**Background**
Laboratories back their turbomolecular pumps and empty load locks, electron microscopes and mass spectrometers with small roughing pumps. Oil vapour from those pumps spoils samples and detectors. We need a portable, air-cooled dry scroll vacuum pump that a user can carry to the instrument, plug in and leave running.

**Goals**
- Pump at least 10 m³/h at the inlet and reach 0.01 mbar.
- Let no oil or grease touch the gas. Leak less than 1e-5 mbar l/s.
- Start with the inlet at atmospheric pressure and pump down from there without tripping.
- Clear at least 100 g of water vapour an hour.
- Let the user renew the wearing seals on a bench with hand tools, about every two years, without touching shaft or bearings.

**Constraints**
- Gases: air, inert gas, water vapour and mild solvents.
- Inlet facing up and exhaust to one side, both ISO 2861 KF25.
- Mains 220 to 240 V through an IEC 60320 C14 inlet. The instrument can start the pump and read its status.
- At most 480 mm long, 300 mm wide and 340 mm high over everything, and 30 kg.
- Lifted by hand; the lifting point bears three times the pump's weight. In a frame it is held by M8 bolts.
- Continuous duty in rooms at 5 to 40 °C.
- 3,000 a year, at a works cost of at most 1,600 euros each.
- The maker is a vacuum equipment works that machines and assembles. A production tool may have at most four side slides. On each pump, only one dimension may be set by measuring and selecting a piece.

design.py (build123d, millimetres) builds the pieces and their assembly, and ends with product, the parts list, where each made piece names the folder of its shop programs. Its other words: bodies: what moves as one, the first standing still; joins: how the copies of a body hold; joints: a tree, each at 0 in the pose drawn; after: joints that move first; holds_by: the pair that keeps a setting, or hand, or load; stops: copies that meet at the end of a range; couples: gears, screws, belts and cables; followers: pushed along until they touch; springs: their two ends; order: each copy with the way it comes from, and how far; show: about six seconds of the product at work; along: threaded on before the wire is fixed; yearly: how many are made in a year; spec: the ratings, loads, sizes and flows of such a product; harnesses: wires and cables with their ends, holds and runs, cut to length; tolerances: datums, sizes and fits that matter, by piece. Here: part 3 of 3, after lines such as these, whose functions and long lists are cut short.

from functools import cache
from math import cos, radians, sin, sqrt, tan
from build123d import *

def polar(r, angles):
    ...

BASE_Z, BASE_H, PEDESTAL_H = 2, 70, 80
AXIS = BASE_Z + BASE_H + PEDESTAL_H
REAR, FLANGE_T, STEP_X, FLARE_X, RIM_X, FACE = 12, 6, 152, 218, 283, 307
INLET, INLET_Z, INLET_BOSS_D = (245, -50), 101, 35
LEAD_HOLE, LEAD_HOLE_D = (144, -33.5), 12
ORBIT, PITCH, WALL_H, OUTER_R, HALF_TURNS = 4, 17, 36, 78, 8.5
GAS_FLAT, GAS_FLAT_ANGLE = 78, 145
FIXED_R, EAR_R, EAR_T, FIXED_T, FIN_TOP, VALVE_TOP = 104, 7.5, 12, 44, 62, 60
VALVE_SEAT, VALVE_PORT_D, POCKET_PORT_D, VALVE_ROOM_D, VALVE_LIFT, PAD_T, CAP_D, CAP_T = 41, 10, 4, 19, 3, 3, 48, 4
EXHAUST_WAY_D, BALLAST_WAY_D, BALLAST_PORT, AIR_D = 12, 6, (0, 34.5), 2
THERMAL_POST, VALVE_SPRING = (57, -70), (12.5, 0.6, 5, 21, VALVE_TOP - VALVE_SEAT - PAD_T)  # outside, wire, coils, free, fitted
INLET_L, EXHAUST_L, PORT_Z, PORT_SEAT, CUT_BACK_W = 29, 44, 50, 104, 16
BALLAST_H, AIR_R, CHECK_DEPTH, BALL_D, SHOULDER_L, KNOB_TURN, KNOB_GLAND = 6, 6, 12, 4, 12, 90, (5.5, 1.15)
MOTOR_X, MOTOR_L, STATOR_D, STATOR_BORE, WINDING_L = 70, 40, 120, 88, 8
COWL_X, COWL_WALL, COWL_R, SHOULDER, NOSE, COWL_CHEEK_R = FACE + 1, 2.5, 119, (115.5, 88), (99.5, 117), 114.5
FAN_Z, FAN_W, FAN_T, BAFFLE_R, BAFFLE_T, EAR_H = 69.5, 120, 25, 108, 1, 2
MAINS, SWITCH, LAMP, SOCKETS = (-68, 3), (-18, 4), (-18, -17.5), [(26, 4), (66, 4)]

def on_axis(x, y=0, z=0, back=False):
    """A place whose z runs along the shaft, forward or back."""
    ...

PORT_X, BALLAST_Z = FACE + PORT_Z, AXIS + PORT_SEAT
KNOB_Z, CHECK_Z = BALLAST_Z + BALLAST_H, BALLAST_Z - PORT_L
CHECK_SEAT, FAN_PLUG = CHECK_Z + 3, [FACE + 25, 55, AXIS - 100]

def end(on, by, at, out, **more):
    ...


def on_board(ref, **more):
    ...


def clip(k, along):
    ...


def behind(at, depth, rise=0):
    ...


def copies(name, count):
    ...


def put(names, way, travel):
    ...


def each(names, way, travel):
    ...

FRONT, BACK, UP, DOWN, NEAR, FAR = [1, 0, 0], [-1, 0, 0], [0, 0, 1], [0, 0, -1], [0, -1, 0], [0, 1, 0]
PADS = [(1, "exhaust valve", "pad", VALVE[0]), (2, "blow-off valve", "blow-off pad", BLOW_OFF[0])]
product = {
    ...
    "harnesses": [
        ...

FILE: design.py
        {"name": "Motor", "after": "Earth screw-1",
         "ends": {"motor": end("Motor stator-1", "lead", [MOTOR_X + MOTOR_L + WINDING_L, LEAD_HOLE[1], AXIS - 36], FRONT, row=FAR, pitch=2.6),
                  "board": on_board("J2", out=NEAR)},
         "runs": [["motor", 150, [*LEAD_HOLE, AXIS - 50], [*LEAD_HOLE, BASE_H], [160, -44, 55], [184, -38, 53], "board"]],
         "wires": [[phase, f"motor.{k + 1}", f"board.{3 - k}", f"AWG16 {colour}", 8.5] for k, (phase, colour) in enumerate(zip("UVW", ("yellow", "red", "black")))]},
        {"name": "Winding thermostat", "after": "Earth screw-1",
         "ends": {"motor": end("Motor stator-1", "lead", [MOTOR_X + MOTOR_L + WINDING_L, -44, AXIS - 25], FRONT, row=FAR, pitch=1.5), "board": on_board("J6")},
         "holds": {"clip": clip(3, FRONT)},
         "runs": [["motor", 135, [140, -40, AXIS - 32], [LEAD_HOLE[0] - 2.5, LEAD_HOLE[1], BASE_H], [146, -50, 58], "clip"],
                  {"via": ["clip", 90, [192, -48, 40], [202, -24, 30], "board"], "cover": "sleeve"}],
         "wires": [[net, f"motor.{k + 1}", f"board.{k + 1}", "AWG26 white PTFE", 0.03] for k, net in enumerate(("+12V_GATE", "CUTOUT"))]},
        {"name": "Panel", "after": "Plate screw-1",
         "ends": {"board": on_board("J4"), "lamp": end("Lamp-1", "lead", behind(LAMP, 12), FAR, row=FRONT, pitch=2),
                  **{name: end(f"Socket insert-{k + 1}", "solder", behind(SOCKETS[k], 11), FAR, row=FRONT, pitch=8) for k, name in enumerate(("remote", "status"))}},
         "holds": {"clip": clip(1, NEAR), "fork": {"at": [205, -56, 42], "along": [-0.5, -0.5, -0.7]}},
         "runs": [["board", 90, [226, 10, 31], [219, -20, 50], "clip", 37, "fork"], ["fork", 40, "remote"], ["fork", 36, "status"], ["fork", 92, [160, -66, 19], "lamp"]],
         "wires": [[net, f"board.{k + 1}", to, f"AWG26 {colour}", 0.01] for k, (net, to, colour) in enumerate([
             ("LAMP", "lamp.1", "red"), ("GND", "lamp.2", "black"), ("REMOTE", "remote.1", "white"), ("GND", "remote.2", "black"),
             ("STATUS_C", "status.1", "orange"), ("STATUS_E", "status.2", "grey")])]},
        {"name": "Head", "after": "Plate screw-1",
         "ends": {"fan plug": on_board("J3"), "thermal plug": on_board("J5"), "fan": {"by": "JST SM 2", "at": FAN_PLUG, "out": BACK, "row": FAR, "mates": "Fan.plug"},
                  "thermal": end("Thermal switch-1", "spade 4.8", on_axis(FACE + FIN_TOP + 4, THERMAL_POST[0] - 8, THERMAL_POST[1]).position, NEAR, row=UP, pitch=7)},
         "holds": {"clip": clip(2, FRONT), "fork": {"at": [292, 56, 38], "along": FRONT}},
         "runs": [["fan plug", 50, [235, 64, 40], "clip"], ["thermal plug", 46, [235, 70, 42], "clip"], {"via": ["clip", 55, [274, 64, 46], "fork"], "cover": "sleeve"},
                  ["fork", 34, "fan"], ["fork", 135, [320, 42, 40], [355, 24, 48], [373, 20, 70], "thermal"]],
         "wires": [["+12V", "fan plug.1", "fan.1", "AWG26 red", 0.35], ["GND", "fan plug.2", "fan.2", "AWG26 black", 0.35],
                   ["+12V", "thermal plug.1", "thermal.1", "AWG24 white PTFE", 0.03], ["CUTOUT", "thermal plug.2", "thermal.2", "AWG24 white PTFE", 0.03]]},
        {"name": "Fan", "after": "Fan screw-1",  # its slack lets the cowl come right off before the plug in the chin is parted
         "ends": {"fan": end("Fan frame-1", "lead", [COWL_X + FAN_Z + 12, 0, AXIS - FAN_W / 2], DOWN, row=FAR, pitch=2.5),
                  "plug": {"by": "JST SM 2", "at": FAN_PLUG, "out": FRONT, "row": FAR, "mates": "Head.fan", "after": "@cowl"}},
         "runs": [["fan", 150, [392, 12, 62], [390, 62, 72], [366, 60, 60], "plug"]],
         "wires": [["+12V", "fan.1", "plug.1", "AWG26 red", 0.35], ["GND", "fan.2", "plug.2", "AWG26 black", 0.35]]},
    ],
    "order": [  # the bellows is welded straight, and bends to its offset as the hub enters its rear flange
        {"group": "bellows", "steps": [{"put": ["Bellows rear flange-1"]}, *each(["Bellows-1", "Bellows front flange-1", "Bellows pin-2"], FRONT, 20), put("Bellows pin-1", BACK, 20)]},
        {"group": "crank", "steps": [
            {"put": ["Crankshaft-1"]},
            *each([["Crank bearing inner-1", "Crank bearing outer-1"], ["Crank bearing inner-2", "Crank bearing outer-2"], "End washer-1", "End screw-1", "Orbiting scroll-1"], FRONT, 50),
            {"put": ["Retainer-1"], "path": [[-0.5, 0, 0], [0, 0, -ORBIT], [-270, 0, 0]]},
            put(copies("Retainer screw", 4), BACK, 270), put("Weight key-1", DOWN, 100), put("Front weight-1", BACK, 290), put("Set screw-1", DOWN, 100),
            *each(["Bellows O-ring-2", "@bellows", copies("Vented screw", 6), "Bellows O-ring-1", "Shim-1"], BACK, 300)]},
        {"group": "cover", "steps": [{"put": ["Rear cover-1"]}, put(["Rear bearing inner-1", "Rear bearing outer-1"], FRONT, 30)]},
        {"group": "head", "steps": [
            {"put": ["Fixed scroll-1"]}, *each(["Fixed seal backing-1", "Fixed tip seal-1", "Main O-ring-1"], BACK, 20),
            *each([copies("Valve pad", 2), copies("Valve spring", 2), ["Port O-ring-4", "Port O-ring-5"], copies("Valve cap", 2), copies("Cap screw", 6), "Thermal switch-1"], FRONT, 40),
            {"group": "ballast", "steps": [{"put": ["Ballast body-1"]}, *each(["Check ball-1", "Check spring-1", "Hollow screw-1"], DOWN, 20),
                                           *each(["Stop pin-1", ["Detent body-1", "Detent ball-1"], "Knob O-ring-1"], UP, 20)]},
            *each(["Port O-ring-3", "@ballast"], UP, 40)]},
        {"group": "cowl", "steps": [{"put": ["Cowl-1"]}, *each(["Grille-1", "Fan baffle-1", ["Fan frame-1", "Fan impeller-1"], copies("Fan screw", 4)], BACK, 140)]},
        {"group": "panel", "steps": [
            {"put": ["Connector plate-1"]}, *each(["Weld stud-1", "Earth washer-3", "Earth nut-1"], FAR, 20),
            *each(["Mains inlet-1", copies("Inlet screw", 2), ["Switch body-1", "Switch rocker-1"], "Lamp-1", ["Socket shell-1", "Socket insert-1"],
                   ["Socket shell-2", "Socket insert-2"]], NEAR, 40),
            *each([copies("Inlet nut", 2), copies("Socket nut", 2)], FAR, 30)]},
        {"group": "bottom", "steps": [{"put": ["Bottom plate-1"]}, put("Clinch stud-1", DOWN, 20), *each(["Earth washer-4", "Earth nut-2"], UP, 20)]},
        {"put": ["Housing-1"]},
        *each(["Motor stator-1", ["Main bearing inner-1", "Main bearing outer-1"], "Lock ring-1"], BACK, 230), put("Set screw-2", DOWN, 40),
        *each([copies("Dowel", 2), "@crank"], FRONT, 310),
        *each([copies("Bulkhead screw", 6), "Sleeve-1"], BACK, 210),
        {"put": ["Rotor key-1"], "path": [[0, 0, -10], [-120, 0, 0]]},
        *each(["Motor rotor-1", "Rear weight-1", "Shaft nut-1", "Support washer-1", "Preload spring-1", "@cover", copies("Cover screw", 4)], BACK, 120),
        *each(["Seal backing-1", "Tip seal-1", "@head", copies("Scroll screw", 4)], FRONT, 90),
        *each(["Base-1", copies("Base screw", 4), "Grommet-1", "Thermal pad-1", "Controller-1", copies("Board screw", 4), "Power supply-1",
               copies("Supply screw", 4), copies("Cable clip", 3), copies("Earth washer", 2), copies("Earth screw", 2)], DOWN, 90),
        *each(["@panel", copies("Plate screw", 6)], NEAR, 50),
        *each(["@cowl", copies("Cowl sleeve", 2), copies("Cowl screw", 2)], FRONT, 90),
        *each(["Port O-ring-2", "Exhaust flange-1"], NEAR, 40),
        *each(["Knob-1", "Knob spring-1", "Shoulder screw-1", "Inlet screen-1", "Port O-ring-1", "Inlet flange-1", "Handle-1", copies("Handle screw", 2)], UP, 80),
        *each(["@bottom", copies("Foot", 4), copies("Foot screw", 4)], DOWN, 30),
    ],
    "show": [
        {"move": {"switch": 18}, "seconds": 0.4}, {"light": True, "seconds": 0.3},
        {"move": {"motor": 720, "fan": 1080, "exhaust valve": VALVE_LIFT, "blow-off valve": VALVE_LIFT}, "seconds": 2.5, "steady": True},
        {"move": {"motor": 1440, "fan": 2160, "blow-off valve": 0, "ballast": KNOB_TURN, "check valve": 1.5}, "seconds": 2.5, "steady": True},
    ],
    "spec": {
        "size": [438, 268, 300], "grams": 26000, "volts": 230, "watts": 400, "rpm": 1800, "mbar": 0.007, "range_c": [5, 40],
        "mates": [["Inlet flange-1", "KF25 flange", [*INLET, AXIS + INLET_Z + INLET_L], UP],
                  ["Exhaust flange-1", "KF25 flange", [PORT_X, -PORT_SEAT - EXHAUST_L, AXIS], NEAR]],
        "vacuum": ["Housing-1", "Fixed scroll-1", "Orbiting scroll-1", "Bellows-1", "Inlet flange-1"],
        "flows": [  # inlet to the mouth of the spiral; its middle and its blow-off port to the exhaust; ballast air into the spiral
            {"of": "air", "bar": 1, "in": [*INLET, AXIS + INLET_Z + INLET_L - 4], "out": on_axis(FACE + WALL_H / 2, *polar(OUTER_R + 6, [GAS_FLAT_ANGLE])[0]).position},
            *[{"of": "air", "bar": 1, "in": [FACE + WALL_H + 2, y, AXIS], "out": [PORT_X, 4 - PORT_SEAT - EXHAUST_L, AXIS], "open": {name: VALVE_LIFT}, "shut": {name: 0}}
              for k, name, body, y in PADS],
            {"of": "air", "bar": 1, "in": [PORT_X + AIR_R, 0, KNOB_Z + 8], "out": [FACE + WALL_H + 3, 0, AXIS + BALLAST_PORT[1]],
             "open": {"ballast": KNOB_TURN, "check valve": 1.5}, "shut": {"ballast": 0, "check valve": 0}}],
        "loads": [{"on": "Handle-1", "newtons": 780, "way": UP, "at": [190, 0, AXIS + 140]}, {"joint": "motor", "newton_metres": 2.1}],
    },
}
